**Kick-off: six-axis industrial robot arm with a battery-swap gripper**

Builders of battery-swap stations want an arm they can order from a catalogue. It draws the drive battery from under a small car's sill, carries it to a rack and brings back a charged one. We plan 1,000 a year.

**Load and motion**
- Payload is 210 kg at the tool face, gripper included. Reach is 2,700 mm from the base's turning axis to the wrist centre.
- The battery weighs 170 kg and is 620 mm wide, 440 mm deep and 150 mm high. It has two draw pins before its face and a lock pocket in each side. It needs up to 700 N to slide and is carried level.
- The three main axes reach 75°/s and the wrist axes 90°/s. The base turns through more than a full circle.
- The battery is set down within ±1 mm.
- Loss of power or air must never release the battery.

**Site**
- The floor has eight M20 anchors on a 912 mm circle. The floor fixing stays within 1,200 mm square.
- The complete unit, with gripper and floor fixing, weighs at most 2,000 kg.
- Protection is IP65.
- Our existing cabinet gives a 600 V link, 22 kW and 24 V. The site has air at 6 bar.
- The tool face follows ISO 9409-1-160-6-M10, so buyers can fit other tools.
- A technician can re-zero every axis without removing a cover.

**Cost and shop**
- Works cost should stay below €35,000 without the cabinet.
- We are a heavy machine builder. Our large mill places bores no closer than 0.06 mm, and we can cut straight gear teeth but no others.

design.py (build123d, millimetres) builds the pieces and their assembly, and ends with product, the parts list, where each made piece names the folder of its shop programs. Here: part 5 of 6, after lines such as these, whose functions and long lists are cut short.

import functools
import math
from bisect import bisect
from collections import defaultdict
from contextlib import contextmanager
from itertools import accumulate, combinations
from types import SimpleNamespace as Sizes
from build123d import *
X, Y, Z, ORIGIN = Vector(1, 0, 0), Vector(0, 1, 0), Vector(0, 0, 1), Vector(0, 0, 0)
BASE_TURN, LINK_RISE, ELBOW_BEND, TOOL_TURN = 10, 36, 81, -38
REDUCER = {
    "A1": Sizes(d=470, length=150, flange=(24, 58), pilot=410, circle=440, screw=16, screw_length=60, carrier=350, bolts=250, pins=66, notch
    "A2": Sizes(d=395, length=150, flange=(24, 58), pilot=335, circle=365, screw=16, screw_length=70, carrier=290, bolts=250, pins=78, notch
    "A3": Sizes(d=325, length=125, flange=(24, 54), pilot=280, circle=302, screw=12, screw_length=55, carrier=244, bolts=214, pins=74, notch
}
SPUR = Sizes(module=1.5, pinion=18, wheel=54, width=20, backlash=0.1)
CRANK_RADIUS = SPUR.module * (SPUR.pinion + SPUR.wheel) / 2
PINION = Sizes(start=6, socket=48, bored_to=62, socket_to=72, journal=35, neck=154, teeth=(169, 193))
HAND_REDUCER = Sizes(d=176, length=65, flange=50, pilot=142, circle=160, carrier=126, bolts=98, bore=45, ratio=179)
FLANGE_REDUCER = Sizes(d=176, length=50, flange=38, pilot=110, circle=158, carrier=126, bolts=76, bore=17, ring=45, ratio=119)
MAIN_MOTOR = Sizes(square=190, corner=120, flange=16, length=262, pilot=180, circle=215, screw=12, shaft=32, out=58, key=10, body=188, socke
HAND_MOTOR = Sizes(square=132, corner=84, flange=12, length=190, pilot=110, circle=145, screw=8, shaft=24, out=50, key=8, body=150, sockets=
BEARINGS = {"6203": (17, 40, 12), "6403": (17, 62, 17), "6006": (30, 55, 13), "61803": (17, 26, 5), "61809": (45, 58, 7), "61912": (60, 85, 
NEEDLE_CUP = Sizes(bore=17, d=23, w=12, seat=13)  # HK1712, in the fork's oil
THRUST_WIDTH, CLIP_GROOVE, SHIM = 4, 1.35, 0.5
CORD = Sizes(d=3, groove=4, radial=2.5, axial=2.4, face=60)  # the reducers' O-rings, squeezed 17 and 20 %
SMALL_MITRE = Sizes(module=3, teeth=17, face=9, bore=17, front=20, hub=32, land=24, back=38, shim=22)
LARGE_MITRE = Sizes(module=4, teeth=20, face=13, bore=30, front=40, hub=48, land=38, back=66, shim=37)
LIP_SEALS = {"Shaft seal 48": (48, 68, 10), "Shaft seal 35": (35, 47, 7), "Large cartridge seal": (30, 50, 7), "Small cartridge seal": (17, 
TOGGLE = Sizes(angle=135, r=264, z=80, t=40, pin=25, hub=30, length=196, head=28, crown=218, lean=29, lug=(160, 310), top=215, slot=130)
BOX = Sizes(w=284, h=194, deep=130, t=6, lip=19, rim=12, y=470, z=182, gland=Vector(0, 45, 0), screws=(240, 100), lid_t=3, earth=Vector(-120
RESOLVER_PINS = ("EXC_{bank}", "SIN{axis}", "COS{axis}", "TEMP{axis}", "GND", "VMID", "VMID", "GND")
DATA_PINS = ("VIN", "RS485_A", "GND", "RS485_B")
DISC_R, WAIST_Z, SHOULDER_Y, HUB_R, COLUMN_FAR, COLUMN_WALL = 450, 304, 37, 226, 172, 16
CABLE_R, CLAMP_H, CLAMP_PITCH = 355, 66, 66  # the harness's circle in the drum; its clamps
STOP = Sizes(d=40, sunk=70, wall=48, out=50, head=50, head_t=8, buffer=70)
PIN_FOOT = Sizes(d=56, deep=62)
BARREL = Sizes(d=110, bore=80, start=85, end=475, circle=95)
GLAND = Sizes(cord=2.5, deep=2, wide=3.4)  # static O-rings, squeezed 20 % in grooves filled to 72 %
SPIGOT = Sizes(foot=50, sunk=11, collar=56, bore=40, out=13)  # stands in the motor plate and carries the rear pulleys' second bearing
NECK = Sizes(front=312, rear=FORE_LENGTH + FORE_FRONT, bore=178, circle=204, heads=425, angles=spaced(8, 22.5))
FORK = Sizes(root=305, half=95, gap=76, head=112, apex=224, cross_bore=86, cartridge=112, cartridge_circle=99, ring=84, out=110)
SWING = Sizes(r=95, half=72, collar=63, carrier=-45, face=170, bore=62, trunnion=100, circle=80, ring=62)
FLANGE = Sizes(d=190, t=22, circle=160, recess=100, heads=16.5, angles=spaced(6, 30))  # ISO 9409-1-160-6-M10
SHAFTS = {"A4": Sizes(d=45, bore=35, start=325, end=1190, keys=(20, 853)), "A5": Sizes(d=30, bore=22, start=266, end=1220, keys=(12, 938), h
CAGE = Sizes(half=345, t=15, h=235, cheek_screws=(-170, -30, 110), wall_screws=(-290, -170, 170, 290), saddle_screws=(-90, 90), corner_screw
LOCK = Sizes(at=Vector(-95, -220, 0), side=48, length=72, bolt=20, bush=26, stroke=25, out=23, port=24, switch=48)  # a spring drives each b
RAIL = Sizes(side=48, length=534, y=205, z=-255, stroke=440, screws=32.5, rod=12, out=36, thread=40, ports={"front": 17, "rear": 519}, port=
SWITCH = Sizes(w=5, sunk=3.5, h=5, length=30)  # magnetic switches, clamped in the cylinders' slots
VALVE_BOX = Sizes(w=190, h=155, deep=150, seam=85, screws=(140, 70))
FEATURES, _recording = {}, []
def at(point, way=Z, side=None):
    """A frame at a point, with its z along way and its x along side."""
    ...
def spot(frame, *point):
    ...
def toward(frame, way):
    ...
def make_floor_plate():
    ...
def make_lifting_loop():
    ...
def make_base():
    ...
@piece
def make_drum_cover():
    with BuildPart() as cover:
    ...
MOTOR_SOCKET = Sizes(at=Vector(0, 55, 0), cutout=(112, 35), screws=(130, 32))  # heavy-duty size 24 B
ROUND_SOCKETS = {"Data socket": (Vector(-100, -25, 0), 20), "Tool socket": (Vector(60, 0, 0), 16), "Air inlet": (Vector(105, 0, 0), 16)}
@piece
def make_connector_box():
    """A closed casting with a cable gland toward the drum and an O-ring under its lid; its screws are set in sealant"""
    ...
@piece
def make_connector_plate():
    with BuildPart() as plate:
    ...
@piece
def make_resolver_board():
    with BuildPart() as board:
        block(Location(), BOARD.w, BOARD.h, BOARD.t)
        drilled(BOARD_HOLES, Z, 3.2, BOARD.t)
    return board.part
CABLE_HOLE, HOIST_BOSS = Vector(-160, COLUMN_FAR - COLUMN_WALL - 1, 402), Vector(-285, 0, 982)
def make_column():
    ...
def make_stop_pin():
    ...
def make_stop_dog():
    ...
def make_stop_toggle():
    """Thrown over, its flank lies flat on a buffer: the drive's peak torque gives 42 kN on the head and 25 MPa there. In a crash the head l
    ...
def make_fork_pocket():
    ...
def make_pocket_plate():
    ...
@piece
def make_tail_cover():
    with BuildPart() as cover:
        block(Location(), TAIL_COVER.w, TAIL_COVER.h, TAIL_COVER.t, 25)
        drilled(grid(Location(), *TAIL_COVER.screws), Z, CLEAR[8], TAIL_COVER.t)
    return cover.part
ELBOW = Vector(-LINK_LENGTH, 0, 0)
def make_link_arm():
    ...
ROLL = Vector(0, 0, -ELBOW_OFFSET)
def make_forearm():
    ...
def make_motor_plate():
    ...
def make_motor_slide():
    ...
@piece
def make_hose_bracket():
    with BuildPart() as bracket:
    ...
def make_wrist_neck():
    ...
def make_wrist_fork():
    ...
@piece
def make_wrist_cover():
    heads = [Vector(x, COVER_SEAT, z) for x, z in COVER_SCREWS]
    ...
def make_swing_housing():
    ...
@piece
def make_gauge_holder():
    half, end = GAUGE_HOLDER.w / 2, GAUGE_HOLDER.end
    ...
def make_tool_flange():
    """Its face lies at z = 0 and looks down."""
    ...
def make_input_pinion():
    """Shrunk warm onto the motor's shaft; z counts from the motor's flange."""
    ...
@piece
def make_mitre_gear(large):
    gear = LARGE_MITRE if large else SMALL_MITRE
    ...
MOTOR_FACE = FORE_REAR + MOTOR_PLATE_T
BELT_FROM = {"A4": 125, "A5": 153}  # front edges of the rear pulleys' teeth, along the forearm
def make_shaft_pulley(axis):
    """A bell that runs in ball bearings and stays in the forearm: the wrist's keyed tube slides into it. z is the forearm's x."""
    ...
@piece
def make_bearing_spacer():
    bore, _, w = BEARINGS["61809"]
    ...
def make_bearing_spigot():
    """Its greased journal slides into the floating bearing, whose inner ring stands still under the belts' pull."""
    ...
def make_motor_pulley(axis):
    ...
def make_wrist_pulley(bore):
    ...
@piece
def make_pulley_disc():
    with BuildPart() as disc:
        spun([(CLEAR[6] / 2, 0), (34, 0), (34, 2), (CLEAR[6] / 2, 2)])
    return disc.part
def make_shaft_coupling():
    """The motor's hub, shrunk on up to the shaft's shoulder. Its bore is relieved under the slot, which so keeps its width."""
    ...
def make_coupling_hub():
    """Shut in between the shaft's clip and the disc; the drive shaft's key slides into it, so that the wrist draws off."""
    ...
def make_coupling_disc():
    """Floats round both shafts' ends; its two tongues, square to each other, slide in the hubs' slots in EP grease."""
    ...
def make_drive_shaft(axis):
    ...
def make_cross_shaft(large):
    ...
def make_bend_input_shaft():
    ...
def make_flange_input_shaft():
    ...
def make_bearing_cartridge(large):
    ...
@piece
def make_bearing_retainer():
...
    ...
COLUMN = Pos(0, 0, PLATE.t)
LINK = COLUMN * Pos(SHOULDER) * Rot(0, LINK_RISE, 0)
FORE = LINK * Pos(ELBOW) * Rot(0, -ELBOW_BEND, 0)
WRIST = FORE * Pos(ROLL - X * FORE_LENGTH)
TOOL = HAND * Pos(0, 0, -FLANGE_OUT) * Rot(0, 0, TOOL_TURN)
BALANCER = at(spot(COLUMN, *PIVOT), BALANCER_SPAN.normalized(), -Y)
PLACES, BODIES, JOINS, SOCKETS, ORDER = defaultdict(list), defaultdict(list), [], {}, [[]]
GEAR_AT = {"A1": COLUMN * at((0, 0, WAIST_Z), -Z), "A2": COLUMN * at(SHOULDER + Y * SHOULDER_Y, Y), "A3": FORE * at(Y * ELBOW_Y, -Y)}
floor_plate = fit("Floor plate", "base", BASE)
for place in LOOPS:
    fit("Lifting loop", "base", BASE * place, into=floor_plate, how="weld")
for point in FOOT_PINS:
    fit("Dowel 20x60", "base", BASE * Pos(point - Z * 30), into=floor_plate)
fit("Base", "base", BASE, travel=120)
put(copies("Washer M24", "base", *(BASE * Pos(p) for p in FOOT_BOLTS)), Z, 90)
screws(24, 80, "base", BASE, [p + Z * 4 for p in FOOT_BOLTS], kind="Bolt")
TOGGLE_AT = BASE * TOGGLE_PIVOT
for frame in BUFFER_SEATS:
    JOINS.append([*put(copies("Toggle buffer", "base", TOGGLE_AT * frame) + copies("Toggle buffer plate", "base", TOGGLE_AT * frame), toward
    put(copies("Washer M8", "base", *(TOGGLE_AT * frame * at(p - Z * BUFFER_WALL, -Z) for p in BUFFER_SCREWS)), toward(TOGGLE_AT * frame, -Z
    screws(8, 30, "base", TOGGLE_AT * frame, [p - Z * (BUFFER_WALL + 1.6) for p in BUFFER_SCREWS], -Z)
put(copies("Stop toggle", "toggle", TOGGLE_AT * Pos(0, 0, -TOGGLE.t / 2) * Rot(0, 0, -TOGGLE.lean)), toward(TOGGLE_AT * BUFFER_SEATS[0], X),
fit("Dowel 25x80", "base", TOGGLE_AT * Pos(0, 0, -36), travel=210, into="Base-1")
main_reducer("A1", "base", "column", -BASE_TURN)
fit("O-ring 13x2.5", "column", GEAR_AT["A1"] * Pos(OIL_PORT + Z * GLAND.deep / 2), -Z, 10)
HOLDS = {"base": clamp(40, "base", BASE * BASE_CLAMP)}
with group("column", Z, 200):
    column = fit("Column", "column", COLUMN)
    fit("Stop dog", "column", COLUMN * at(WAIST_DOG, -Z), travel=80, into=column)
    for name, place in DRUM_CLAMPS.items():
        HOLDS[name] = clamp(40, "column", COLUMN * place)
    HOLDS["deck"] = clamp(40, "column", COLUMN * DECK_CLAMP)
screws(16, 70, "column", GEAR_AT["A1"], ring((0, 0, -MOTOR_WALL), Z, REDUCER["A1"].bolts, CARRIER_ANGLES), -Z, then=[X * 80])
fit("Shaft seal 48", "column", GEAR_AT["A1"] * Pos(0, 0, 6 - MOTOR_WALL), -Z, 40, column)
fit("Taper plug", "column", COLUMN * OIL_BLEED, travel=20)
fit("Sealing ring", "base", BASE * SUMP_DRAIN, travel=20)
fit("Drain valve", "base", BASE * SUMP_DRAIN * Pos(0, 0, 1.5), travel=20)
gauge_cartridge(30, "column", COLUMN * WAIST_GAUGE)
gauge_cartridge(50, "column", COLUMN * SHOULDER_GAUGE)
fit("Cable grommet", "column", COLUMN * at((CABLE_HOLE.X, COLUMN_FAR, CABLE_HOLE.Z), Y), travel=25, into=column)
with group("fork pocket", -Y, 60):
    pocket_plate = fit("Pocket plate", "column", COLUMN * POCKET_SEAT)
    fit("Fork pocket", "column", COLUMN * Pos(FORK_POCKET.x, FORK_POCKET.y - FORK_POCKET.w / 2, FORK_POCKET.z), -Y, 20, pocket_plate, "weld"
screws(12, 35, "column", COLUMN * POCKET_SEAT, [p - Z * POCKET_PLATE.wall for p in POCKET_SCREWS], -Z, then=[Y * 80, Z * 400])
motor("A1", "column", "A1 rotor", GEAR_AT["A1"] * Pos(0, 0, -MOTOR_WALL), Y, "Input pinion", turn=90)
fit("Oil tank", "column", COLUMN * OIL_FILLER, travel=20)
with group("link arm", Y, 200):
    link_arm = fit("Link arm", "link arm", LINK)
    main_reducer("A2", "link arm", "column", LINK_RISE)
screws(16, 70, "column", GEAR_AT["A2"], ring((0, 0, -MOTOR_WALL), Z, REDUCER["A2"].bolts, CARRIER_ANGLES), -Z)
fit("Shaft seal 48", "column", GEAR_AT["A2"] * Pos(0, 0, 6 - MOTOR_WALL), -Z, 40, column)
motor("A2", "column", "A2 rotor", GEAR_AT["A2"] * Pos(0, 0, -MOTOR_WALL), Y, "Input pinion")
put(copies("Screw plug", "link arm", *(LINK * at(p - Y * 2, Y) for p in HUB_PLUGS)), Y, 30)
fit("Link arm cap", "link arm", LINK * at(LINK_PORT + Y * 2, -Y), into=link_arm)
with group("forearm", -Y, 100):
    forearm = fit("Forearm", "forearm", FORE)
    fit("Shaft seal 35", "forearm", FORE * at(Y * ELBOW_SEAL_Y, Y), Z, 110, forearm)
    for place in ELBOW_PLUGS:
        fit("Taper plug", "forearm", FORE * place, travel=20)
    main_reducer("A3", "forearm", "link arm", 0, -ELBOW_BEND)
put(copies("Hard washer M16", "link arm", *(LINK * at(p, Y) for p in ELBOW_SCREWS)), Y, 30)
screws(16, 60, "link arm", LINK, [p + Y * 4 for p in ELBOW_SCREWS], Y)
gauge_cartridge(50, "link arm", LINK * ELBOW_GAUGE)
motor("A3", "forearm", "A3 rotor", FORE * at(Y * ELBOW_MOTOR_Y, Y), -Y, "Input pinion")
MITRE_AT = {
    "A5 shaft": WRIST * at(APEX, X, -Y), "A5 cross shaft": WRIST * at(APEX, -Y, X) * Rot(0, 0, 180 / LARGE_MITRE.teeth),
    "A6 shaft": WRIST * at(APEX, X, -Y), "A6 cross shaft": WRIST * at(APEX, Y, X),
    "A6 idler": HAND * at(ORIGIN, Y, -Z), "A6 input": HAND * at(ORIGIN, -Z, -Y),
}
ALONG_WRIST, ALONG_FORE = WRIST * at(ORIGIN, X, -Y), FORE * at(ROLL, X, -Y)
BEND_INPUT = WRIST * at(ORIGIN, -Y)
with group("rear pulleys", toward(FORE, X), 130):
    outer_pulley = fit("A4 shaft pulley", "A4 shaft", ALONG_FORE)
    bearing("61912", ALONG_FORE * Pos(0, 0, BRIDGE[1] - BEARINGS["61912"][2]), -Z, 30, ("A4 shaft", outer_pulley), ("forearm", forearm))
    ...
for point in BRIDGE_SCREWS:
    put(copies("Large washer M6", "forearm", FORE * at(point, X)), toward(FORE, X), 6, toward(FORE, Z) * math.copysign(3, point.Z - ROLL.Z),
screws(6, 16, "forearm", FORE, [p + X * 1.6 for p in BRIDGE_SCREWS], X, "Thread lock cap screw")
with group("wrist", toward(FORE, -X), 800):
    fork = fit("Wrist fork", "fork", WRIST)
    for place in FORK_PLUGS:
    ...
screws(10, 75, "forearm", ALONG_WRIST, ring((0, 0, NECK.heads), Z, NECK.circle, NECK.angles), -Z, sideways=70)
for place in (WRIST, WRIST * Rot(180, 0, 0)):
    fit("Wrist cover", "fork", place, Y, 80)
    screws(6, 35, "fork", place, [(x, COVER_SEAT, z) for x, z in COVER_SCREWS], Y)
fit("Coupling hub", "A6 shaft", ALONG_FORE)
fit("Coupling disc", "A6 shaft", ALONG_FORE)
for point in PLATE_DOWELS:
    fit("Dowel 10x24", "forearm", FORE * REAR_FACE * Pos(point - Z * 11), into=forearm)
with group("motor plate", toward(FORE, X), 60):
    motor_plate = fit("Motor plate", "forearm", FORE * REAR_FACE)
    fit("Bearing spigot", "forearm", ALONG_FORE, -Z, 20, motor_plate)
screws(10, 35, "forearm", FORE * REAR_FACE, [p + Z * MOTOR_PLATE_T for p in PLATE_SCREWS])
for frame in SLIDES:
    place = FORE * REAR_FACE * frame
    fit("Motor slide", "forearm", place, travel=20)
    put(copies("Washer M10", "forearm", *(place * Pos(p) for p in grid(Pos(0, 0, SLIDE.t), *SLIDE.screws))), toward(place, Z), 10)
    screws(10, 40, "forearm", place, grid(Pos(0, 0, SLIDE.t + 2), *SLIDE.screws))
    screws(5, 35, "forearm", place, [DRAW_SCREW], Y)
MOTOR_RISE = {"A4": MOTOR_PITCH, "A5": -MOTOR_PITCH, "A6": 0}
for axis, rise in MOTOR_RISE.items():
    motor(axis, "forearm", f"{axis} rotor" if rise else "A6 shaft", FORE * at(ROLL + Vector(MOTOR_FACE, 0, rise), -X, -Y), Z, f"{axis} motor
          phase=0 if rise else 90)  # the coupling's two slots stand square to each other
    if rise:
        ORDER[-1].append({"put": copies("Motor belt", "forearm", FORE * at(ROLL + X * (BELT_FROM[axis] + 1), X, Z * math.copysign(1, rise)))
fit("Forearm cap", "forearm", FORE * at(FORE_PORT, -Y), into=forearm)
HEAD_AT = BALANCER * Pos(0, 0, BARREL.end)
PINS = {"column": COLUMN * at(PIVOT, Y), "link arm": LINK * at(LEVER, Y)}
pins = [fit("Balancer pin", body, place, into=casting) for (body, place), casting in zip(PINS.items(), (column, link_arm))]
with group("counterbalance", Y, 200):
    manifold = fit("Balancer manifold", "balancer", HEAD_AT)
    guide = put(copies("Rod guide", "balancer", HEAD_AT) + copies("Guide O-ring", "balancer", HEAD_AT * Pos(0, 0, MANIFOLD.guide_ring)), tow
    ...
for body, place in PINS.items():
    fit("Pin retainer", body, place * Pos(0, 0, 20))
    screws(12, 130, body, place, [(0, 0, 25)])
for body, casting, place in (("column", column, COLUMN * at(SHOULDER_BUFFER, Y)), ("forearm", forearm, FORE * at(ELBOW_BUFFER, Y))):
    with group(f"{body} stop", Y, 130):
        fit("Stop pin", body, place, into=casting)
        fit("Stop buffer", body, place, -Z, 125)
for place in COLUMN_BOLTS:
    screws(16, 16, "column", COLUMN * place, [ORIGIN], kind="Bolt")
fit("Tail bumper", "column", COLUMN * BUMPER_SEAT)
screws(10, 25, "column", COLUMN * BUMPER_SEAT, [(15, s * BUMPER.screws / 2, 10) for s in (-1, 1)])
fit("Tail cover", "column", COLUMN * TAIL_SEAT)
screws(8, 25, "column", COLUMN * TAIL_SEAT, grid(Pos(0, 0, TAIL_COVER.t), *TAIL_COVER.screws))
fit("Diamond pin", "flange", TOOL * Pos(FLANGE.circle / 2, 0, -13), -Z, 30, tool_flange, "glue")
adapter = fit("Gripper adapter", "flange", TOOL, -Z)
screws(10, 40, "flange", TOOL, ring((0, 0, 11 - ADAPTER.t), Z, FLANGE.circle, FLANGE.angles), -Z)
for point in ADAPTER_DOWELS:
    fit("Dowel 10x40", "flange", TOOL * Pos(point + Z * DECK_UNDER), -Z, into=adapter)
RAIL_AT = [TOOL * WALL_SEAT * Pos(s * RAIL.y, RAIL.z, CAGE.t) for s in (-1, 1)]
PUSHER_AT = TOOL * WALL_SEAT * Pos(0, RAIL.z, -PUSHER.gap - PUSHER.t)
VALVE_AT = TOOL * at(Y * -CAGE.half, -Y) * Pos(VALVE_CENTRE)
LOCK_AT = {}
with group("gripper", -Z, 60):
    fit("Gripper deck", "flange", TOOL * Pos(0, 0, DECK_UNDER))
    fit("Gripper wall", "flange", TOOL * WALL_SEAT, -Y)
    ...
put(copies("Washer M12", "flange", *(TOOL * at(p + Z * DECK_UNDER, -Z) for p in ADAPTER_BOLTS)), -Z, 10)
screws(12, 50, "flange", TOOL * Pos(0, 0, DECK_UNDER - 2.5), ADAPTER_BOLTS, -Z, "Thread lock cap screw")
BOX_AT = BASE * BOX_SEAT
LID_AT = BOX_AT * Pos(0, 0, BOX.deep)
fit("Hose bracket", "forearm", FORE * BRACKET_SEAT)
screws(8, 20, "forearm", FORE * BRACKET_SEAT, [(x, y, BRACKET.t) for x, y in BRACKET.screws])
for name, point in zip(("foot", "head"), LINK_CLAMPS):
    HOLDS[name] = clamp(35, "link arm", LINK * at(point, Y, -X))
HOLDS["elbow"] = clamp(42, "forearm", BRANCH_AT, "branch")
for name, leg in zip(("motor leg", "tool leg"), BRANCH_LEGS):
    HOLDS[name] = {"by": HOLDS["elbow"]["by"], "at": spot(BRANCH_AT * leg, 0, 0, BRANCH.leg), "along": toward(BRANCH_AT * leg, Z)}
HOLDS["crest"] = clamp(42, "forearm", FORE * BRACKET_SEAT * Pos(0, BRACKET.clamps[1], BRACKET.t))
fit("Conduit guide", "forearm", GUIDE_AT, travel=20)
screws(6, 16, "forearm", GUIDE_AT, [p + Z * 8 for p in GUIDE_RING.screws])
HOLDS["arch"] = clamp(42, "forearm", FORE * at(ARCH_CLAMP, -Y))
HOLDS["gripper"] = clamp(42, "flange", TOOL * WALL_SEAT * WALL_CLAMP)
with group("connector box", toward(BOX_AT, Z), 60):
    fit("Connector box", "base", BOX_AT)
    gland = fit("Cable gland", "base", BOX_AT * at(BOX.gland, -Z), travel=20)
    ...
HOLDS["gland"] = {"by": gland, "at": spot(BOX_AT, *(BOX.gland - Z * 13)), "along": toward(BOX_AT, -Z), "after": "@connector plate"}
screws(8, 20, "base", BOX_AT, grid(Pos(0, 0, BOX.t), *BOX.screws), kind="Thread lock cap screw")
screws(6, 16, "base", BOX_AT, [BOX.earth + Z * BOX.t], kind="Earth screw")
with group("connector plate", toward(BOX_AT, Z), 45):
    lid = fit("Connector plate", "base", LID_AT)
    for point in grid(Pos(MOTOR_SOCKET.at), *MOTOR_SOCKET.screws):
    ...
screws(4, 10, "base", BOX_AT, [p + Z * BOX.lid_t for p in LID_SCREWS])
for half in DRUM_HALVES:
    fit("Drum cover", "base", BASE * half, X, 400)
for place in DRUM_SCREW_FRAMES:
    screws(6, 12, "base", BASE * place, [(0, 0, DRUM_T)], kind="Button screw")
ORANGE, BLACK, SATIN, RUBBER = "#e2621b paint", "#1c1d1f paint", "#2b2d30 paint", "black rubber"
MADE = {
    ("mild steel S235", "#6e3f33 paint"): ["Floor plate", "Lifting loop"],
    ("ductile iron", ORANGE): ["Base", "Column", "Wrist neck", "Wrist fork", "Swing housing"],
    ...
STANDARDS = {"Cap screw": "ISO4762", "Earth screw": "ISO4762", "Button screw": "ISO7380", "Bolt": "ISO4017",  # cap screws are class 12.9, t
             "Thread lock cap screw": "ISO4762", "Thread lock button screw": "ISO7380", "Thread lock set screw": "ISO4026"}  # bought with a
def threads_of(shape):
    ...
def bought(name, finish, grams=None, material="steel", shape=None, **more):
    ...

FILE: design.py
def bill():
    pieces = {name: {"folder": name.lower().replace(" ", "_"), "material": material, "finish": finish} for (material, finish), names in MADE.items() for name in names}
    for name in PLACES:
        kind, _, size = name.rpartition(" ")
        if kind in STANDARDS:
            pieces[name] = {"bought": f"{STANDARDS[kind]} {size}", "finish": "zinc steel" if kind == "Bolt" else "blackened steel"}
        if kind == "O-ring":
            pieces[name] = bought(name, RUBBER, 2, "rubber NBR")
    pieces["Piston rod"] |= threads_of(make_piston_rod())
    pieces["Rod eye"] |= threads_of(make_rod_eye())
    for axis, gear in REDUCER.items():
        unit = f"two-stage cycloidal reducer {gear.d} mm, {3 * gear.pins}:1, with angular-contact main bearings"
        shapes = {f"{axis} reducer case": make_reducer_case(axis), f"{axis} reducer carrier": make_reducer_carrier(axis), f"{axis} reducer crank": make_reducer_crank(axis),
                  f"{axis} reducer disc": make_reducer_disc(axis), f"{axis} main bearing": make_ring(*race(gear)[:3])}
        density = 1000 * gear.kg / sum(shape.volume * len(PLACES[name]) for name, shape in shapes.items())
        pieces |= {name: bought(unit, ORANGE if "case" in name else "steel", round(shape.volume * density), shape=shape) for name, shape in shapes.items()}
        pieces[f"{axis} output seal"] = bought(unit, RUBBER, 2 * gear.kg, "rubber FKM")
        pieces[f"{axis} case O-ring"] = bought(unit, RUBBER, 12, "rubber FKM")
    for size, unit, grams in (("Main", "AC servo motor 5.5 kW 600 V, 28 N m, 3300 rpm, with resolver and 24 V holding brake 40 N m", 26000), ("Wrist", "AC servo motor 2.5 kW 600 V, 10 N m, 4000 rpm, with resolver and 24 V holding brake 14 N m", 11000)):
        for name, finish, share in (("housing", BLACK, 0.24), ("stator", "copper", 0.4), ("rotor", "steel", 0.24), ("brake", "steel", 0.1), ("resolver", "steel", 0.012), ("socket", SATIN if size == "Main" else "nickel", 0.004)):
            pieces[f"{size} motor {name}"] = bought(unit, finish, round(grams * share))
        if size == "Main":
            pieces["Main motor cap screw"] = bought(unit, "brass", 6)
    for name, finish, hollow, flat in (("case", ORANGE, 2600, 3600), ("carrier", "steel", 4000, 2900), ("input", "steel", 800, 380)):
        pieces[f"Wrist reducer {name}"] = bought(f"hollow-shaft cycloidal reducer 176 mm, {HAND_REDUCER.ratio}:1, with cross-roller output bearing, sealed", "steel", hollow)
        pieces[f"Flange reducer {name}"] = bought(f"flat cycloidal reducer 176 mm, {FLANGE_REDUCER.ratio}:1, with cross-roller output bearing, sealed", finish, flat, shape=make_flange_reducer(name))
    for name, (bore, d, w) in BEARINGS.items():
        seals = "2RZ" if name in ("61803", "61809") else "2RS"  # between two driven shafts the seals don't touch
        kind = {"NNF5009": "sealed, locating double-row roller bearing NNF5009-2LS", "6403": "deep-groove ball bearing 6403 C3"}.get(name, f"deep-groove ball bearing {name}-{seals} C3")
        for side in ("inner", "outer"):
            pieces[f"Bearing {name} {side}"] = bought(f"{kind} {bore}x{d}x{w}", "steel")
    pieces["Needle bearing HK1712"] = bought("drawn-cup needle bearing HK1712 17x23x12", "steel")
    for size, gear in (("Small", SMALL_MITRE), ("Large", LARGE_MITRE)):
        pieces[f"{size} mitre gear"] = bought(f"Zerol mitre gear, module {gear.module}, {gear.teeth} teeth, case-hardened, flanks ground to DIN 3965 grade 6, bore {gear.bore} with keyway", "steel")
        pieces[f"Shim {gear.bore}"] = bought(f"shim ring {gear.bore}x{gear.shim}x{SHIM}, chosen from 0.3 to 0.7 in steps of 0.05", "steel")
    cylinder = f"air cylinder ISO 15552, bore 32, stroke {RAIL.stroke}, extended rod, 6 bar, with a magnetic end-position sensor 24 V"
    for name, finish, material, grams, variant in (("barrel", "aluminium", "aluminium", 1150, "barrel"), ("front cap", BLACK, "aluminium", 190, "front"), ("rear cap", BLACK, "aluminium", 180, "rear"), ("rod", "chrome", "steel", 560, "rod")):
        pieces[f"Cylinder {name}"] = bought(cylinder, finish, grams, material, make_rail(variant))
    buffer = "polyurethane buffer block 85x40x25, 95 Shore A, on a steel plate with two M8"
    guide = "flanged rod guide bush 36x46x60 with rod seal, wiper and O-ring"
    lock = f"stopper cylinder, bore 32, stroke {LOCK.stroke}, guided {LOCK.bolt} mm bolt for 3300 N across, extended by its spring, 6 bar, with a magnetic sensor 24 V for both ends"
    valves = "boxed valve terminal: a 5/3 valve with piloted check valves, a 3/2 valve, eight inputs, 24 V 5 W, IP65"
    return pieces | {
        **{f"Washer M{d}": {"bought": f"ISO7089 M{d}"} for d in (8, 10, 12, 24)}, "Large washer M6": {"bought": "ISO7093 M6"}, "Nut M10": {"bought": "ISO4032 M10x1.25"}, "Standoff M3x10": bought("hexagon spacer M3x10 with a 6 mm stud", "nickel", 2, "brass", make_standoff()),
        **{name: {"bought": "ISO2338 " + name.split()[1]} for name in PLACES if name.startswith("Dowel")}, "Clinch nut": {"bought": "CLINCH M4"}, "Shaft clip": {"bought": "DIN6799 12"},
        "Diamond pin": bought("relieved locating pin 10x24", "steel"), "Hard washer M16": bought("hardened washer EN 14399-6 17x30x4", "blackened steel"),
        "Thrust bearing": bought("needle thrust bearing AXK1730 with two AS1730 washers", "steel"), "Steady bush": bought("sintered bronze bush 17x22x20", "brass", 21, "bronze"),
        "Oil tank": bought("oil expansion tank 0.5 l with level marks and vented filler cap, M16x1.5", "clear", 160, "PA6", make_oil_tank()),
        "Drain valve": bought("oil drain valve M16x1.5 for a screw-on hose, with cap", "brass", 60, "brass", make_filling_valve()),
        "Sealing ring": bought("copper sealing ring DIN 7603 A 16x20x1.5", "copper", 1.4, "copper"),
        "Toggle buffer": bought(buffer, "black plastic", 100, "polyurethane"), "Toggle buffer plate": bought(buffer, "zinc steel", 205, shape=make_toggle_buffer(False)),
        "Conduit branch 42": bought("two-piece polyamide Y distributor on a clamp foot, 35 mm to two conduits 42", "black plastic", 250, "PA6"),
        "Conduit guide": bought("sliding guide ring for conduit 42, on a foot", "black plastic", 130, "PA6"),
        "Taper plug": bought("taper plug DIN 906 M16x1.5 with sealant", "blackened steel", 12, shape=make_taper_plug()),
        **{f"Tensioner {name}": bought("eccentric tension roller 52x24, sealed", "steel") for name in ("hub", "roller")},
        "Cable grommet": bought("push-in grommet 70", RUBBER, 22, "rubber EPDM"), "Lid seal": bought("O-ring 305x3", RUBBER, 8, "rubber EPDM"),
        "Cable gland": bought("cable gland M63x1.5 with split multi-hole insert and sealing ring, IP66", "black plastic", 110, "PA6", make_cable_gland()),
        "Gland nut": bought("gland lock nut M63x1.5", "nickel", 45, "brass", make_thin_nut(63, 1.5, 70, 6)),
        "Lock nut M10": {"bought": "ISO4035 M10x1.25"}, **{f"Lock nut M{d}": {"bought": f"ISO4035 M{d}x1.5"} for d in (12, 16, 20)},
        "Key 5x5": bought("parallel key DIN 6885-1 A 5x5x14", "steel"), "Key 8x5": bought("parallel key DIN 6885-3 A 8x5x18", "steel"),
        **{name: bought(f"radial shaft seal {bore}x{d}x{w}", RUBBER, math.ceil((d * d - bore * bore) * w / 780), "rubber FKM") for name, (bore, d, w) in LIP_SEALS.items()},
        **{f"Gauge cartridge {length}": bought(f"mastering gauge cartridge M10x1, pin {length}, stroke 15, with cap", "blackened steel", shape=make_gauge_cartridge(length)) for length in (11, 20, 30, 50)},
        "Flange reducer O-ring": bought(pieces["Flange reducer case"]["bought"], RUBBER, 3, "rubber FKM"),
        "Piston seal": bought("piston seal 80x70x8", RUBBER, 12, "rubber NBR"), "Rod guide": bought(guide, "brass", 340, "bronze"), "Guide O-ring": bought(guide, RUBBER, 1, "rubber NBR"),
        "Carrier O-ring": bought("O-ring 60x3", RUBBER, 2, "rubber FKM"),
        "Accumulator": bought("nitrogen accumulator 2.5 l, 330 bar, M24x1.5 with sealing ring", BLACK, 10000, shape=make_accumulator()),
        "Pressure gauge": bought("pressure gauge 63 mm, 250 bar, M12x1.5 with sealing ring", SATIN, 210, shape=make_gauge()),
        "Screw plug": bought("screw plug DIN 908 M16x1.5 with seal", "zinc steel", 25, shape=make_plug()),
        "Filling valve": bought("filling and bleeding coupling M16x1.5 with check valve, seal and cap, 400 bar", "zinc steel", 70, shape=make_filling_valve()),
        "Bursting plug": bought("bursting disc plug M16x1.5 with seal, 160 bar", "zinc steel", 25, shape=make_plug()),
        "Grease nipple": bought("grease nipple DIN 71412 A M6", "zinc steel", 3, shape=make_grease_nipple()),
        "Breather filter": bought("hooded breather filter M10x1 with sintered bronze element and seal", "brass", 10, "brass", make_breather()),
        "Bottle strap": bought("band clamp 25x0.8 with screw lock, 740 long", BLACK, 190, "stainless steel 304"),
        "Motor belt": bought("toothed belt HTD 560-8M-20, 8 mm pitch, carbon cord", RUBBER, 65, "rubber CR"), "Wrist belt": bought("toothed belt HTD 640-8M-20, 8 mm pitch, carbon cord", RUBBER, 75, "rubber CR"),
        "Forearm cap": bought("plug cap 80", "#2b2d30 plastic", 85, "rubber NBR"), "Link arm cap": bought("plug cap 40", "black plastic", 6, "rubber NBR"),
        "Stop buffer": bought("polyurethane buffer sleeve 70x40x50", "black plastic", 150, "polyurethane"),
        "Bend buffer": bought("polyurethane stop buffer 30x30, 95 Shore A, on a steel foot with stud M8x10 and locking patch", "black plastic", 38, "polyurethane", make_bend_buffer()),
        "Tail bumper": bought("polyurethane buffer block 112x108x85 on a steel plate", "black plastic", 1500, "polyurethane"),
        **{f"Conduit clamp {bore}": bought(f"two-piece polyamide pipe clamp, {bore} mm", "black plastic", 100, "PA6") for bore in (35, 40, 42)},
        "Motor inlet": bought("heavy-duty bulkhead connector size 24 B, six 6-pole modules, 830 V 40 A", "grey paint", 420, "aluminium"),
        "Data socket": bought("M23 panel socket, 12 poles", "nickel", 60, "brass", make_round_socket(20)), "Tool socket": bought("M12 panel socket, 17 poles", "nickel", 30, "brass", make_round_socket(16)),
        "Air inlet": bought("bulkhead push-in fitting for 10 mm hose", "nickel", 35, "brass", make_round_socket(16)),
        "Elbow fitting": bought("push-in swivel elbow G1/8 for 8 mm hose", "nickel", 18, "brass", make_elbow_fitting(False)),
        "Flow control": bought("one-way flow control elbow G1/8 for 8 mm hose, exhaust throttled", "nickel", 24, "brass", make_elbow_fitting(True)),
        "Shock absorber": bought("hydraulic shock absorber M16x1.5, stroke 15, 15 J", "blackened steel", 80, shape=make_shock_absorber()),  # the two take 20 J: 170 kg at 300 mm/s, and the cylinders' pull
        "Lock cylinder": bought(lock, "aluminium", 360, "aluminium", make_lock("body")), "Lock bolt": bought(lock, "chrome", 170),
        "Lock switch": bought(lock, "black plastic", 2, "PA6"), "Pusher switch": bought(cylinder, "black plastic", 2, "PA6"),
        "Track roller": bought("stud track roller KR32", "steel", 100, shape=make_roller()),
        "Valve box": bought(valves, SATIN, 2600, "aluminium", make_valve_box()),
        "Valve box lid": bought(valves, "#a3a7a2 plastic", 480, "PC"),
        "Proximity sensor": bought("diffuse photoelectric sensor M18x1, range 200 mm, 24 V, with M12 plug", "nickel", 60, "brass", make_proximity_sensor()),
        "Sensor nut": bought("thin nut M18x1", "nickel", 8, "brass", make_thin_nut(18, 1, 24, 4)),
    }


def tolerances():
    """Pilots and bearing seats, the turned fits of these nominal diameters, the coupling's flanks, and the pin holes that are reamed at assembly."""
    def band(d, nominal, middle):
        return nominal if d == round(d) else middle

    def fits(shape, *diameters, zone=0.05):
        features = FEATURES[id(shape)]
        bores = [{"at": f.point - f.way * f.height / 2, "d": f.d, "size": band(f.d, "H7", "JS7"), "position": zone} for f in features if f.kind == "seat" and f.lead]
        spigots = [{"at": f.point - f.way * 2, "d": f.spigot, "size": "js7"} for f in features if f.kind == "seat" and f.spigot]
        pins = [{"at": p + f.way * min(f.depth / 2, 10), "d": f.d, "size": "H7", "position": zone} for f in features if f.kind == "hole" and f.reamed and len(f.points) == 1 for p in f.points]
        steps = [{"at": Z * (z0 + z1) / 2, "d": round(2 * r, 3), "size": band(2 * r, *bands)} for f in features if f.kind == "turned"
                 for line, bands in ((f.outer, ("js6", "js6")), (f.inner, ("H7", "JS7"))) for (r, z0), (s, z1) in zip(line, line[1:]) if r == s and round(2 * r) in diameters]
        flanks = [{"at": f.point - f.way * f.height / 2 + f.side * (f.d / 2 - 4) + f.side.cross(Z) * s * f.w / 2, "place": 0.015} for f in features if f.kind in ("cross", "tongue") for s in (-1, 1)]
        return {"general": "ISO 2768-mK", "features": bores + spigots + pins + steps + flanks}
    pieces = {
        "Column": fits(make_column(), zone=0.12), "Forearm": fits(make_forearm(), zone=0.12),  # the motors' and reducers' pilots lie within 0.06 of their axes
        "Base": fits(make_base(), zone=0.2), "Link arm": fits(make_link_arm(), zone=0.2), "Wrist fork": fits(make_wrist_fork(), zone=0.06), "Swing housing": fits(make_swing_housing(), zone=0.04),
        "Motor plate": fits(make_motor_plate()), "Motor slide": fits(make_motor_slide()), "Balancer eye": fits(make_balancer_eye()), "Rod eye": fits(make_rod_eye()), "Balancer manifold": fits(make_balancer_manifold()),
        "Wrist neck": fits(make_wrist_neck(), NECK.bore, HAND_REDUCER.pilot), "Tool flange": fits(make_tool_flange(), FLANGE.recess, FLANGE_REDUCER.carrier, zone=0.04), "Gripper adapter": fits(make_gripper_adapter(), FLANGE.recess, zone=0.04),
        "Trunnion": fits(make_trunnion(), SWING.bore, SWING.trunnion, BEARINGS["6203"][1]),
        "Small cartridge": fits(make_bearing_cartridge(False), FORK.cross_bore, BEARINGS["6203"][1]), "Large cartridge": fits(make_bearing_cartridge(True), FORK.cross_bore, BEARINGS["6006"][1]),
        "Input pinion": fits(make_input_pinion(), MAIN_MOTOR.shaft, PINION.socket, PINION.journal), "Shaft coupling": fits(make_shaft_coupling(), HAND_MOTOR.shaft),
        "Coupling hub": fits(make_coupling_hub(), SHAFTS["A6"].d), "Coupling disc": fits(make_coupling_disc()),
        "A4 shaft pulley": fits(make_shaft_pulley("A4"), SHAFTS["A4"].d, BEARINGS["61912"][0], BEARINGS["61809"][1]), "A5 shaft pulley": fits(make_shaft_pulley("A5"), SHAFTS["A5"].d, *BEARINGS["61809"][:2]),
        **{f"{axis} motor pulley": fits(make_motor_pulley(axis), HAND_MOTOR.shaft) for axis in BELT_FROM},
        **{f"Wrist pulley {gear.bore}": fits(make_wrist_pulley(gear.bore), gear.bore) for gear in (SMALL_MITRE, LARGE_MITRE)},
        "A4 drive tube": fits(make_drive_shaft("A4"), SHAFTS["A4"].d), "A5 drive tube": fits(make_drive_shaft("A5"), SHAFTS["A5"].d, NEEDLE_CUP.d, BEARINGS["61803"][1]), "A6 drive shaft": fits(make_drive_shaft("A6"), SHAFTS["A6"].d),
        "Small cross shaft": fits(make_cross_shaft(False), SMALL_MITRE.bore), "Large cross shaft": fits(make_cross_shaft(True), LARGE_MITRE.bore),
        "Bend input shaft": fits(make_bend_input_shaft(), HAND_REDUCER.bore, LARGE_MITRE.bore), "Flange input shaft": fits(make_flange_input_shaft(), SMALL_MITRE.bore),
        "Bearing spigot": fits(make_bearing_spigot(), BEARINGS["61809"][0], SPIGOT.foot), "Balancer pin": fits(make_balancer_pin(), PIN_FOOT.d, BEARINGS["NNF5009"][0]),
        "Stop pin": fits(make_stop_pin(), STOP.d), "Stop dog": fits(make_stop_dog(), STOP.d), "Pilot sleeve": fits(make_pilot_sleeve(), BARREL.bore),
    }
    reamed = [("Floor plate", "Base"), ("Forearm", "Motor plate"), ("Swing housing", "Gauge holder"), *combinations(("Gripper adapter", "Gripper saddle", "Gripper deck"), 2)]
    return pieces | {"together": [list(pair) for pair in reamed]}


# ================================================================ joints and drives
def hinge(name, on, moves, frame, axis=Z, **more):
    return {"name": name, "type": "hinge", "on": on, "moves": moves, "at": frame.position, "axis": toward(frame, axis), **more}


def couple(follows, drive, first, second, **more):
    return {"follows": follows, "drive": drive, "between": [first, second], **more}


WRIST_BEND = ELBOW_BEND - LINK_RISE

JOINTS = [
    hinge("A1", "base", "column", COLUMN * Pos(0, 0, WAIST_Z), range=[90 + BASE_TURN - 185, 90 + BASE_TURN + 185]),
    hinge("A2", "column", "link arm", GEAR_AT["A2"], range=[-LINK_RISE, 146 - LINK_RISE]),
    hinge("A3", "link arm", "forearm", GEAR_AT["A3"], -Z, range=[ELBOW_BEND - 155, ELBOW_BEND + 119]),
    hinge("A4", "forearm", "fork", ALONG_WRIST * Pos(0, 0, FORK.root), range=[-350, 350]),
    hinge("A5", "fork", "hand", WRIST, Y, range=[90 - WRIST_BEND - 125, 90 - WRIST_BEND + 125]),  # this gripper spins freely only within 105 degrees of straight
    hinge("A6", "hand", "flange", TOOL, range=[-350 - TOOL_TURN, 350 - TOOL_TURN]),  # with the wrist bent far, the hose follows half a turn each way; on a whole turn it catches on a pusher cylinder
    {"name": "pusher", "type": "slide", "on": "flange", "moves": "pusher", "at": PUSHER_AT.position, "axis": toward(TOOL, -X), "range": [0, RAIL.stroke]},
    *({"name": lock, "type": "slide", "on": "flange", "moves": lock, "at": place.position, "axis": toward(place, Z), "range": [0, LOCK.stroke]} for lock, place in LOCK_AT.items()),
    hinge("balancer", "column", "balancer", PINS["column"]),
    hinge("toggle", "base", "toggle", TOGGLE_AT, range=[0, 2 * TOGGLE.lean]),
    {"name": "balancer rod", "type": "slide", "on": "balancer", "moves": "balancer rod", "at": HEAD_AT.position, "axis": toward(BALANCER, Z), "range": [-104, 124]},
    hinge("A1 rotor", "column", "A1 rotor", GEAR_AT["A1"]), hinge("A2 rotor", "column", "A2 rotor", GEAR_AT["A2"]), hinge("A3 rotor", "forearm", "A3 rotor", GEAR_AT["A3"]),
    hinge("A4 shaft", "forearm", "A4 shaft", ALONG_FORE), hinge("A5 input", "fork", "A5 input", BEND_INPUT),
    *(hinge(f"{axis} rotor", "forearm", f"{axis} rotor", FORE * at(ROLL + Vector(MOTOR_FACE, 0, MOTOR_RISE[axis]), X)) for axis in BELT_FROM),
    *(hinge(body, "hand" if body in ("A6 idler", "A6 input") else "fork", body, frame) for body, frame in MITRE_AT.items()),
]
# A4 also turns the A5 and A6 trains, and A5 the A6 train; the controller takes that out, and each train follows its own axis here
COUPLES = [
    couple("A4 shaft", "A4", "Wrist reducer input-2", "Wrist reducer carrier-2", ratio=-HAND_REDUCER.ratio, unit=True),
    couple("A4 rotor", "A4 shaft", "A4 motor pulley-1", "A4 shaft pulley-1", belt="Motor belt-1"),
    couple("A5 input", "A5", "Wrist reducer input-1", "Wrist reducer carrier-1", ratio=HAND_REDUCER.ratio, unit=True),
    couple("A5 cross shaft", "A5 input", "Wrist pulley 30-2", "Wrist pulley 30-1", belt="Wrist belt-1"),
    couple("A5 shaft", "A5 cross shaft", "Large mitre gear-1", "Large mitre gear-2", ratio=-1),
    couple("A5 rotor", "A5 shaft", "A5 motor pulley-1", "A5 shaft pulley-1", belt="Motor belt-2"),
    couple("A6 input", "A6", "Flange reducer input-1", "Flange reducer carrier-1", ratio=FLANGE_REDUCER.ratio, unit=True),
    couple("A6 idler", "A6 input", "Small mitre gear-2", "Small mitre gear-1", ratio=-1),
    couple("A6 cross shaft", "A6 idler", "Wrist pulley 17-2", "Wrist pulley 17-1", belt="Wrist belt-2"),
    couple("A6 shaft", "A6 cross shaft", "Small mitre gear-3", "Small mitre gear-4", ratio=-1),
]
for n, (axis, carrier) in enumerate((("A1", "column"), ("A2", "column"), ("A3", "link arm")), 1):
    JOINTS += [hinge(f"{axis} crank {k}", carrier, f"{axis} crank {k}", place * Pos(0, 0, 60)) for k, place in enumerate(PLACES[f"{axis} reducer crank"], 1)]
    JOINTS += [hinge(f"{axis} disc {k}", f"{axis} crank 1", f"{axis} disc {k}", place * Pos(CRANK_RADIUS, 0, 0)) for k, place in enumerate(PLACES[f"{axis} reducer disc"], 1)]
    output = f"{axis} reducer {'carrier' if axis == 'A1' else 'case'}-1"
    COUPLES += [couple(f"{axis} disc {k}", axis, f"{axis} reducer disc-{k}", output, ratio=REDUCER[axis].pins * (1 if axis == "A3" else -1), unit=True) for k in (1, 2)]
    COUPLES += [couple(f"{axis} crank {k}", f"{axis} disc 1", f"{axis} reducer crank-{k}", f"{axis} reducer disc-1", ratio=-1, unit=True) for k in (1, 2, 3)]
    past = 1 / REDUCER[axis].pins if axis == "A3" else 0  # the elbow's motor turns with the reducer's case
    COUPLES.append(couple(f"{axis} rotor", f"{axis} crank 1", f"Input pinion-{n}", f"{axis} reducer crank-1", ratio=-SPUR.wheel / SPUR.pinion - past))
STOPS = [{"joint": "pusher", "at": travel, "between": ["Cylinder rod-1", f"Cylinder {cap} cap-1"]} for travel, cap in ((0, "rear"), (RAIL.stroke, "front"))]
STOPS += [{"joint": lock, "at": travel, "between": [f"Lock bolt-{n}", f"Lock cylinder-{n}"]} for n, lock in enumerate(LOCK_AT, 1) for travel in (0, LOCK.stroke)]
STOPS += [{"joint": "toggle", "at": 2 * TOGGLE.lean * k, "between": ["Stop toggle-1", f"Toggle buffer-{k + 1}"]} for k in (0, 1)]
# Of the 10400 N m that weight and payload ask of A2 at full stretch, the counterbalance takes 7800 (100 bar on 4009 mm2, at 194 mm).
DRIVES = [
    *({"joint": axis, "by": [f"{size} motor stator-{n}", f"{size} motor rotor-{n}"], "rated": rated, "peak": peak, "speed": speed, "brake": True, **more} for axis, size, n, rated, peak, speed, more in (
        ("A1", "Main", 1, 4700, 11500, 86, {}), ("A2", "Main", 2, 5600, 14000, 84, {}), ("A3", "Main", 3, 4900, 12000, 84, {}),
        ("A4", "Wrist", 1, 1300, 2800, 100, {}), ("A5", "Wrist", 2, 1300, 2800, 110, {"with": "A4"}), ("A6", "Wrist", 3, 800, 1700, 184, {"with": "A4"}))),
    {"joint": "pusher", "by": ["Cylinder barrel-1", "Cylinder rod-1"], "rated": 410, "peak": 480, "speed": 300},  # of one cylinder; the second gives as much again
    *({"joint": lock, "by": [f"Lock cylinder-{n}", f"Lock bolt-{n}"], "rated": 200, "peak": 240, "speed": 100} for n, lock in enumerate(LOCK_AT, 1)),
]

# ================================================================ wiring
# 3 x 0..400 V from the cabinet's six servo amplifiers (600 V link), by the motor inlet: 10.5 A (32 A peak) to A1..A3, 5.5 A (16 A peak) to A4..A6.
# 24 V from the cabinet's brake outputs, in the same cables: 1 A to each brake. The cabinet's stop button cuts amplifiers and brake outputs, and the brakes close.
# 24 V, 0.25 A, by the data socket to the resolver board, which makes 12 V and 3.3 V, reads each motor's resolver and thermistor, and answers over RS-485.
# 24 V, 0.5 A, by the tool socket, and air at 6 bar by the air inlet, to the gripper's valve box: two valves, two pusher and two lock cylinders, two proximity sensors, four cylinder switches.
# The arm carries a battery only on HOME, LOCKED1 and LOCKED2; the pusher starts only on FREE1 and FREE2, and has finished on OUT.
# Without power or air the lock bolts go home, and the check valves hold the pusher.
# The cabinet fuses each supply, and the board has its own 0.5 A fuse. Earth runs from the inlet to each motor, and to a screw of its own in the base.
def end(on, by, frame, point, out, **more):
    return {"on": on, "by": by, "at": spot(frame, *point), "out": toward(frame, out), **more}


def led(frame, *points):
    return [spot(frame, *p) for p in points]


def round_drum(*places):
    return [spot(COLUMN * Rot(0, 0, angle), CABLE_R, 0, z) for angle, z in places]


def cores(nets, colours, amps, first=1, pins=None):
    """The cores leave from the pins in turn from first, and arrive at pins, or in turn from 1."""
    return [[net, str(first + k), str(pins[k] if pins else 1 + k), colour, current] for k, (net, colour, current) in enumerate(zip(nets, colours, amps))]


POWER_PINS = (1, 2, 6, 3, 4, 5)  # M23 servo power plug, 5 + PE: U, V, W, the leading earth contact on the shell, brake plus and minus
SIGNAL_COLOURS = ("white", "brown", "green", "yellow", "grey", "pink", "blue", "red")
TOOL_NETS = ("TOOL_24V", "TOOL_0V", "PUSH", "PULL", "UNLOCK", "SENSE1", "SENSE2", "HOME", "OUT", "LOCKED1", "FREE1", "LOCKED2", "FREE2")
TOOL_COLOURS = ("brown 0.25 mm2", "blue 0.25 mm2", "white", "green", "pink", "yellow", "black", "grey", "red", "violet", "grey-pink", "red-blue", "white-green")
TAILS = {"A1": (710, 730), "A2": (920, 930), "A3": (205, 230), "A4": (250, 265), "A5": (510, 505), "A6": (350, 345)}  # power and resolver cable behind the last clamp
VALVE_SIDE = VALVE_BOX.w / 2 - 2


def cable_set():
    ends = {
        "inlet": end("Connector plate-1", "heavy-duty 36", LID_AT, MOTOR_SOCKET.at - Z * 11, -Z, drawn="Motor inlet-1", amps=40),
        "earth": end("Earth screw M6x16-1", "ring M6", BOX_AT, BOX.earth + Z * BOX.t, Y, row=toward(BOX_AT, Z), after="Earth screw M6x16-1"),
        "tool": end("Connector plate-1", "M12 17", LID_AT, ROUND_SOCKETS["Tool socket"][0] - Z * 11, -Z, drawn="Tool socket-1"),
        "air": end("Air inlet-1", "fitting", LID_AT, ROUND_SOCKETS["Air inlet"][0] - Z * 11, -Z),
        "valves": end("Valve box-1", "M12 17", VALVE_AT, (VALVE_SIDE, -20, 66), X), "valve air": end("Valve box-1", "fitting", VALVE_AT, (VALVE_SIDE, 12, 60), X),
    }
    reserve = led(FORE, (-480, 450, 35), (-485, 550, 10), (-410, 650, -10), (-285, 700, -10), (-160, 650, 20), (-115, 520, 70), (-170, 390, 125), (-270, 271, 161), (-350, 191, 161), (-430, 120, 160))  # between clamp and guide ring, a springy coil holds the slack for A4 and A6
    runs = [
        {"via": ["inlet", 136, "gland"], "cover": "ties"}, ["tool", 190, "gland"], ["air", 205, "gland"], ["inlet", 230, "earth"], {"via": ["gland", 380, "base"], "cover": "sleeve"},
        {"via": ["base", 1800, *round_drum(*((a, 52) for a in range(35, -110, -20)), (-119, 90), (-124, 160), (-119, 235), *((a, 272) for a in (-105, -85))), "loop",
                 446, *round_drum((-24, 275)), "drum", 460, *round_drum((32, 275), (50, 318), (68, 356)), "deck"], "cover": "sleeve"},
        {"via": ["deck", 780, *led(COLUMN, (-170, 370, 440), (-290, 390, 640)), "foot", 880, *led(LINK, (-450, 315, -30), (-740, 285, -15)), "head", 560, *led(LINK, ELBOW + Vector(0, 330, -20)), "elbow"], "cover": "sleeve"},
        ["elbow", 101, "motor leg"], ["elbow", 102, "tool leg"],
        {"via": ["motor leg", 510, *led(FORE, (-470, 130, 95)), "crest", 395, *led(FORE, (-120, -95, 145)), "arch"], "cover": "conduit 32"},
        {"via": ["tool leg", 3080, *reserve, *led(FORE, (-500, 30, 122), (-550, -140, 55), (-710, -225, -93)), *led(TOOL, (387, -40, 227), (357, -102, -29), (260, -190, -175)), "gripper"], "cover": "conduit 32"},
        ["gripper", 125, "valves"], ["gripper", 125, "valve air"],
    ]
    cables = [{"kind": "12x0.14+2x0.25 robot cable", "d": 6.6, "from": "tool", "to": "valves", "cores": cores(TOOL_NETS, TOOL_COLOURS, [0.5] * 2 + [0.2] * 3 + [0.01] * 8)},
              {"kind": "PU hose", "d": 10, "from": "air", "to": "valve air"}]
    ways = {"A1": led(COLUMN, (-120, 290, 380), CABLE_HOLE, (-175, -40, 470)), "A2": led(COLUMN, (-120, 290, 380), CABLE_HOLE, (-225, -130, 440)),
            "A3": [], "A4": [], "A5": led(FORE, (135, -135, 40), (160, -130, -150)), "A6": led(FORE, (150, -130, 40))}
    for n, (axis, way) in enumerate(ways.items(), 1):
        main = axis in REDUCER
        for k, (name, poles) in enumerate(((f"{axis} power", 6), (f"{axis} resolver", 12))):
            ends[name] = end(f"{'Main' if main else 'Wrist'} motor socket-{2 * ((n - 1) % 3) + k + 1}", f"M23 {poles}", SOCKETS[axis][k], (30, 0, 19), X, keyed="coded inserts and labels")
            runs.append(["deck" if n < 3 else "arch", TAILS[axis][k], *way, name])
        ends[f"J{n}"] = {"board": "Resolver board-1", "ref": f"J{n}", "keyed": "labels"}
        runs.append([f"J{n}", 205 + 5 * n, "gland"])
        cables += [{"kind": f"{'4x2.5+2x0.75' if main else '4x1.5+2x0.75'} screened robot cable 600 V", "d": 11 if main else 10, "from": "inlet", "to": f"{axis} power",
                    "cores": cores([f"{axis}_U", f"{axis}_V", f"{axis}_W", "PE", f"{axis}_BRAKE", f"{axis}_BRAKE_0V"], ("brown", "black", "grey", "green-yellow", "red 0.75 mm2", "blue 0.75 mm2"), [10.5 if main else 5.5] * 3 + [0, 1, 1], 6 * n - 5, POWER_PINS)},
                   {"kind": "8x0.14 screened robot cable", "d": 5.4, "from": f"J{n}", "to": f"{axis} resolver",
                    "cores": cores([net.format(axis=n, bank="AB"[n > 3]) for net in RESOLVER_PINS], SIGNAL_COLOURS, [0.02] * 8)}]
    return {"name": "Cable set", "after": "@connector box", "ends": ends, "holds": HOLDS, "runs": runs, "cables": cables,
            "wires": [["PE", "inlet.4", "earth.1", "2.5 mm2 green-yellow"]]}  # the earth cores meet on the inlet's frame


def lead(name, first, second, way, **cable):
    """way: free lengths, with a cable tie (copy, frame, point, direction) between each two."""
    holds = {f"tie {k}": {"tie": copy, "at": spot(frame, *point), "along": toward(frame, along)} for k, (copy, frame, point, along) in enumerate(way[1::2], 1)}
    run = [step for pair in zip(way[::2], [*holds, "b"]) for step in pair]
    return {"name": name, "ends": {"a": first, "b": second}, "holds": holds, "runs": [["a", *run]], "cables": [{"from": "a", "to": "b", **cable}]}


def tie_in(name, into):
    """One lead runs with another, under the same ties."""
    guest, host = (next(h for h in HARNESSES if h["name"] == n) for n in (name, into))
    HARNESSES.remove(guest)
    run = guest["runs"][0]
    host["ends"].update(c=guest["ends"]["a"], d=guest["ends"]["b"])
    host["runs"] += [["c", *run[1:3]], [*run[-3:-1], "d"]]
    host["cables"].append({**guest["cables"][0], "from": "c", "to": "d"})


HARNESSES = [
    cable_set(),
    {"name": "Data lead", "after": "@connector box", "runs": [{"via": ["socket", 170, "board"], "cover": "twisted"}],
     "ends": {"socket": end("Connector plate-1", "M23 12", LID_AT, ROUND_SOCKETS["Data socket"][0] - Z * 11, -Z, drawn="Data socket-1"), "board": {"board": "Resolver board-1", "ref": "J7"}},
     "wires": [[net, f"socket.{k}", f"board.{k}", f"AWG22 {colour}", 0.25] for k, (net, colour) in enumerate(zip(DATA_PINS, ("red", "green", "blue", "yellow")), 1)]},
]
WALL_FACE = TOOL * WALL_SEAT * Pos(0, 0, CAGE.t + 4.5)
ALONG_RAIL = [("Cylinder barrel-1", RAIL_AT[0], (0, -29, 130), Z), 251, ("Cylinder barrel-1", RAIL_AT[0], (0, -29, 380), Z)]
HOSE_WAYS = [
    [215], [295, *ALONG_RAIL, 125],
    [430, ("Gripper wall-1", WALL_FACE, (0, -286, 0), X), 190], [475, ("Gripper wall-1", WALL_FACE, (20, -272, 0), X), 590],
]
for k, (elbow, way) in enumerate(zip(PLACES["Flow control"], HOSE_WAYS)):
    valve = end("Valve box-1", "fitting", VALVE_AT, (VALVE_SIDE, -50 - 14 * (k // 2), 48 + 20 * (k % 2)), X)
    HARNESSES.append(lead(f"Air hose {k + 1}", valve, end(f"Flow control-{k + 1}", "fitting", elbow, (20, 0, 13), X), way, kind="orange PU hose", d=8))
CHEEK_TIE = (max(p.X for p in VALVE_SCREWS), CAGE.half + 4.5, sum(p.Y for p in VALVE_SCREWS) / 4)  # through two spare holes of the far cheek
LOCK_HOSES = [((-VALVE_SIDE, 55, 70), -X, [175]), ((VALVE_SIDE, -57, 28), X, [505, ("Gripper wall-1", WALL_FACE, (80, -260, 0), X), 415, ("Gripper cheek-2", TOOL, CHEEK_TIE, -X), 200])]
for n, (elbow, (port, out, way)) in enumerate(zip(PLACES["Elbow fitting"], LOCK_HOSES), 1):
    HARNESSES.append(lead(f"Lock hose {n}", end("Valve box-1", "fitting", VALVE_AT, port, out), end(f"Elbow fitting-{n}", "fitting", elbow, (20, 0, 13), X), way, kind="orange PU hose", d=8))
for n, (sensor, way) in enumerate(zip(SENSORS, ([330], [430, ("Gripper wall-1", WALL_FACE, (-30, -254, -2), X), 290])), 1):
    plugs = end("Valve box-1", "M12 4", VALVE_AT, (VALVE_SIDE, 52, 30 * n), X, keyed="labels"), end(f"Proximity sensor-{n}", "M12 4", TOOL * WALL_SEAT, sensor + Z * 26, Z, keyed="labels")
    HARNESSES.append(lead(f"Sensor lead {n}", *plugs, way, kind="3x0.25 cable", d=4.3, cores=[[net, pin, pin, colour, 0.02] for net, pin, colour in (("TOOL_24V", "1", "brown"), ("TOOL_0V", "3", "blue"), (f"SENSE{n}", "4", "black"))]))
SWITCH_LEADS = [
    ("Pusher switch", 1, ["HOME"], (VALVE_SIDE, -30, 30), [280, *ALONG_RAIL, 140]),
    ("Pusher switch", 2, ["OUT"], (VALVE_SIDE, -5, 30), [430, ("Gripper wall-1", WALL_FACE, (-60, -264, -2), X), 250]),
    ("Lock switch", 1, ["LOCKED1", "FREE1"], (-VALVE_SIDE, 20, 70), [115]),
    ("Lock switch", 2, ["LOCKED2", "FREE2"], (VALVE_SIDE, 20, 30), [500, ("Gripper wall-1", WALL_FACE, (55, -250, -2), X), 375, ("Gripper cheek-2", TOOL, Vector(CHEEK_TIE) + (0, -2, -9), -X), 200]),
]
for k, (name, n, signals, socket, way) in enumerate(SWITCH_LEADS, 1):
    plug = end("Valve box-1", "M8 4", VALVE_AT, socket, X * math.copysign(1, socket[0]), keyed="labels")
    switch = end(f"{name}-{n}", "lead", PLACES[name][n - 1], (SWITCH.length / 2 - 3, 0, SWITCH.h), Z)
    wires = [[net, pin, pin, colour, 0.02] for net, pin, colour in zip(["TOOL_24V", "TOOL_0V", *signals], "1342", ("brown", "blue", "black", "white"))]
    HARNESSES.append(lead(f"Switch lead {k}", plug, switch, way, kind=f"{len(wires)}x0.14 cable", d=3.5, cores=wires))
tie_in("Switch lead 1", "Air hose 2")

if __name__ == "__main__":
    assembly = Compound(children=[
        *[place * make_floor_plate() for place in PLACES["Floor plate"]],  # Floor plate
        *[place * make_lifting_loop() for place in PLACES["Lifting loop"]],  # Lifting loop
        *[place * make_ring(20, 0, 60) for place in PLACES["Dowel 20x60"]],  # Dowel 20x60
        *[place * make_base() for place in PLACES["Base"]],  # Base
        *[place * make_ring(44, 25, 4) for place in PLACES["Washer M24"]],  # Washer M24
        *[place * make_screw("ISO4017", 24, 80) for place in PLACES["Bolt M24x80"]],  # Bolt M24x80
        *[place * make_toggle_buffer(False) for place in PLACES["Toggle buffer plate"]],  # Toggle buffer plate
        *[place * make_toggle_buffer(True) for place in PLACES["Toggle buffer"]],  # Toggle buffer
        *[place * make_ring(16, 8.4, 1.6) for place in PLACES["Washer M8"]],  # Washer M8
        *[place * make_stop_toggle() for place in PLACES["Stop toggle"]],  # Stop toggle
        *[place * make_ring(TOGGLE.pin, 0, 80) for place in PLACES["Dowel 25x80"]],  # Dowel 25x80
        *[place * make_reducer_case("A1") for place in PLACES["A1 reducer case"]],  # A1 reducer case
        *[place * make_reducer_carrier("A1") for place in PLACES["A1 reducer carrier"]],  # A1 reducer carrier
        *[place * make_seal(*race(REDUCER["A1"])[:2], 12) for place in PLACES["A1 output seal"]],  # A1 output seal
        *[place * make_ring(*race(REDUCER["A1"])[:3]) for place in PLACES["A1 main bearing"]],  # A1 main bearing
        *[place * make_reducer_crank("A1") for place in PLACES["A1 reducer crank"]],  # A1 reducer crank
        *[place * make_reducer_disc("A1") for place in PLACES["A1 reducer disc"]],  # A1 reducer disc
        *[place * make_o_ring(REDUCER["A1"].pilot - 2 * CORD.radial, CORD.d) for place in PLACES["A1 case O-ring"]],  # A1 case O-ring
        *[place * make_o_ring(CORD.face, CORD.d) for place in PLACES["Carrier O-ring"]],  # Carrier O-ring
        *[place * make_screw("ISO4762", 16, 60) for place in PLACES["Cap screw M16x60"]],  # Cap screw M16x60
        *[place * make_o_ring(13, GLAND.cord) for place in PLACES["O-ring 13x2.5"]],  # O-ring 13x2.5
        *[place * make_clamp(40) for place in PLACES["Conduit clamp 40"]],  # Conduit clamp 40
        *[place * make_screw("ISO4762", 6, 60) for place in PLACES["Cap screw M6x60"]],  # Cap screw M6x60
        *[place * make_column() for place in PLACES["Column"]],  # Column
        *[place * make_stop_pin() for place in PLACES["Stop pin"]],  # Stop pin
        *[place * make_stop_dog() for place in PLACES["Stop dog"]],  # Stop dog
        *[place * make_screw("ISO4762", 16, 70) for place in PLACES["Cap screw M16x70"]],  # Cap screw M16x70
        *[place * make_lip_seal("Shaft seal 48") for place in PLACES["Shaft seal 48"]],  # Shaft seal 48
        *[place * make_filling_valve() for place in PLACES["Drain valve"]],  # Drain valve
        *[place * make_ring(20, 16.2, 1.5) for place in PLACES["Sealing ring"]],  # Sealing ring
        *[place * make_gauge_cartridge(30) for place in PLACES["Gauge cartridge 30"]],  # Gauge cartridge 30
        *[place * make_gauge_cartridge(50) for place in PLACES["Gauge cartridge 50"]],  # Gauge cartridge 50
        *[place * make_cable_grommet() for place in PLACES["Cable grommet"]],  # Cable grommet
        *[place * make_pocket_plate() for place in PLACES["Pocket plate"]],  # Pocket plate
        *[place * make_fork_pocket() for place in PLACES["Fork pocket"]],  # Fork pocket
        *[place * make_screw("ISO4762", 12, 35) for place in PLACES["Cap screw M12x35"]],  # Cap screw M12x35
        *[place * make_motor_housing(True) for place in PLACES["Main motor housing"]],  # Main motor housing
        *[place * make_motor_part(True, "stator") for place in PLACES["Main motor stator"]],  # Main motor stator
        *[place * make_motor_part(True, "brake") for place in PLACES["Main motor brake"]],  # Main motor brake
        *[place * make_motor_part(True, "resolver") for place in PLACES["Main motor resolver"]],  # Main motor resolver
        *[place * make_motor_part(True, "rotor") for place in PLACES["Main motor rotor"]],  # Main motor rotor
        *[place * make_motor_cap_screw() for place in PLACES["Main motor cap screw"]],  # Main motor cap screw
        *[place * make_motor_socket() for place in PLACES["Main motor socket"]],  # Main motor socket
        *[place * make_input_pinion() for place in PLACES["Input pinion"]],  # Input pinion
        *[place * make_oil_tank() for place in PLACES["Oil tank"]],  # Oil tank
        *[place * make_link_arm() for place in PLACES["Link arm"]],  # Link arm
        *[place * make_reducer_case("A2") for place in PLACES["A2 reducer case"]],  # A2 reducer case
        *[place * make_reducer_carrier("A2") for place in PLACES["A2 reducer carrier"]],  # A2 reducer carrier
        *[place * make_seal(*race(REDUCER["A2"])[:2], 12) for place in PLACES["A2 output seal"]],  # A2 output seal
        *[place * make_ring(*race(REDUCER["A2"])[:3]) for place in PLACES["A2 main bearing"]],  # A2 main bearing
        *[place * make_reducer_crank("A2") for place in PLACES["A2 reducer crank"]],  # A2 reducer crank
        *[place * make_reducer_disc("A2") for place in PLACES["A2 reducer disc"]],  # A2 reducer disc
        *[place * make_o_ring(REDUCER["A2"].pilot - 2 * CORD.radial, CORD.d) for place in PLACES["A2 case O-ring"]],  # A2 case O-ring
        *[place * make_plug() for place in PLACES["Screw plug"]],  # Screw plug
        *[place * make_round_cap(40, 48, 3) for place in PLACES["Link arm cap"]],  # Link arm cap
        *[place * make_forearm() for place in PLACES["Forearm"]],  # Forearm
        *[place * make_lip_seal("Shaft seal 35") for place in PLACES["Shaft seal 35"]],  # Shaft seal 35
        *[place * make_taper_plug() for place in PLACES["Taper plug"]],  # Taper plug
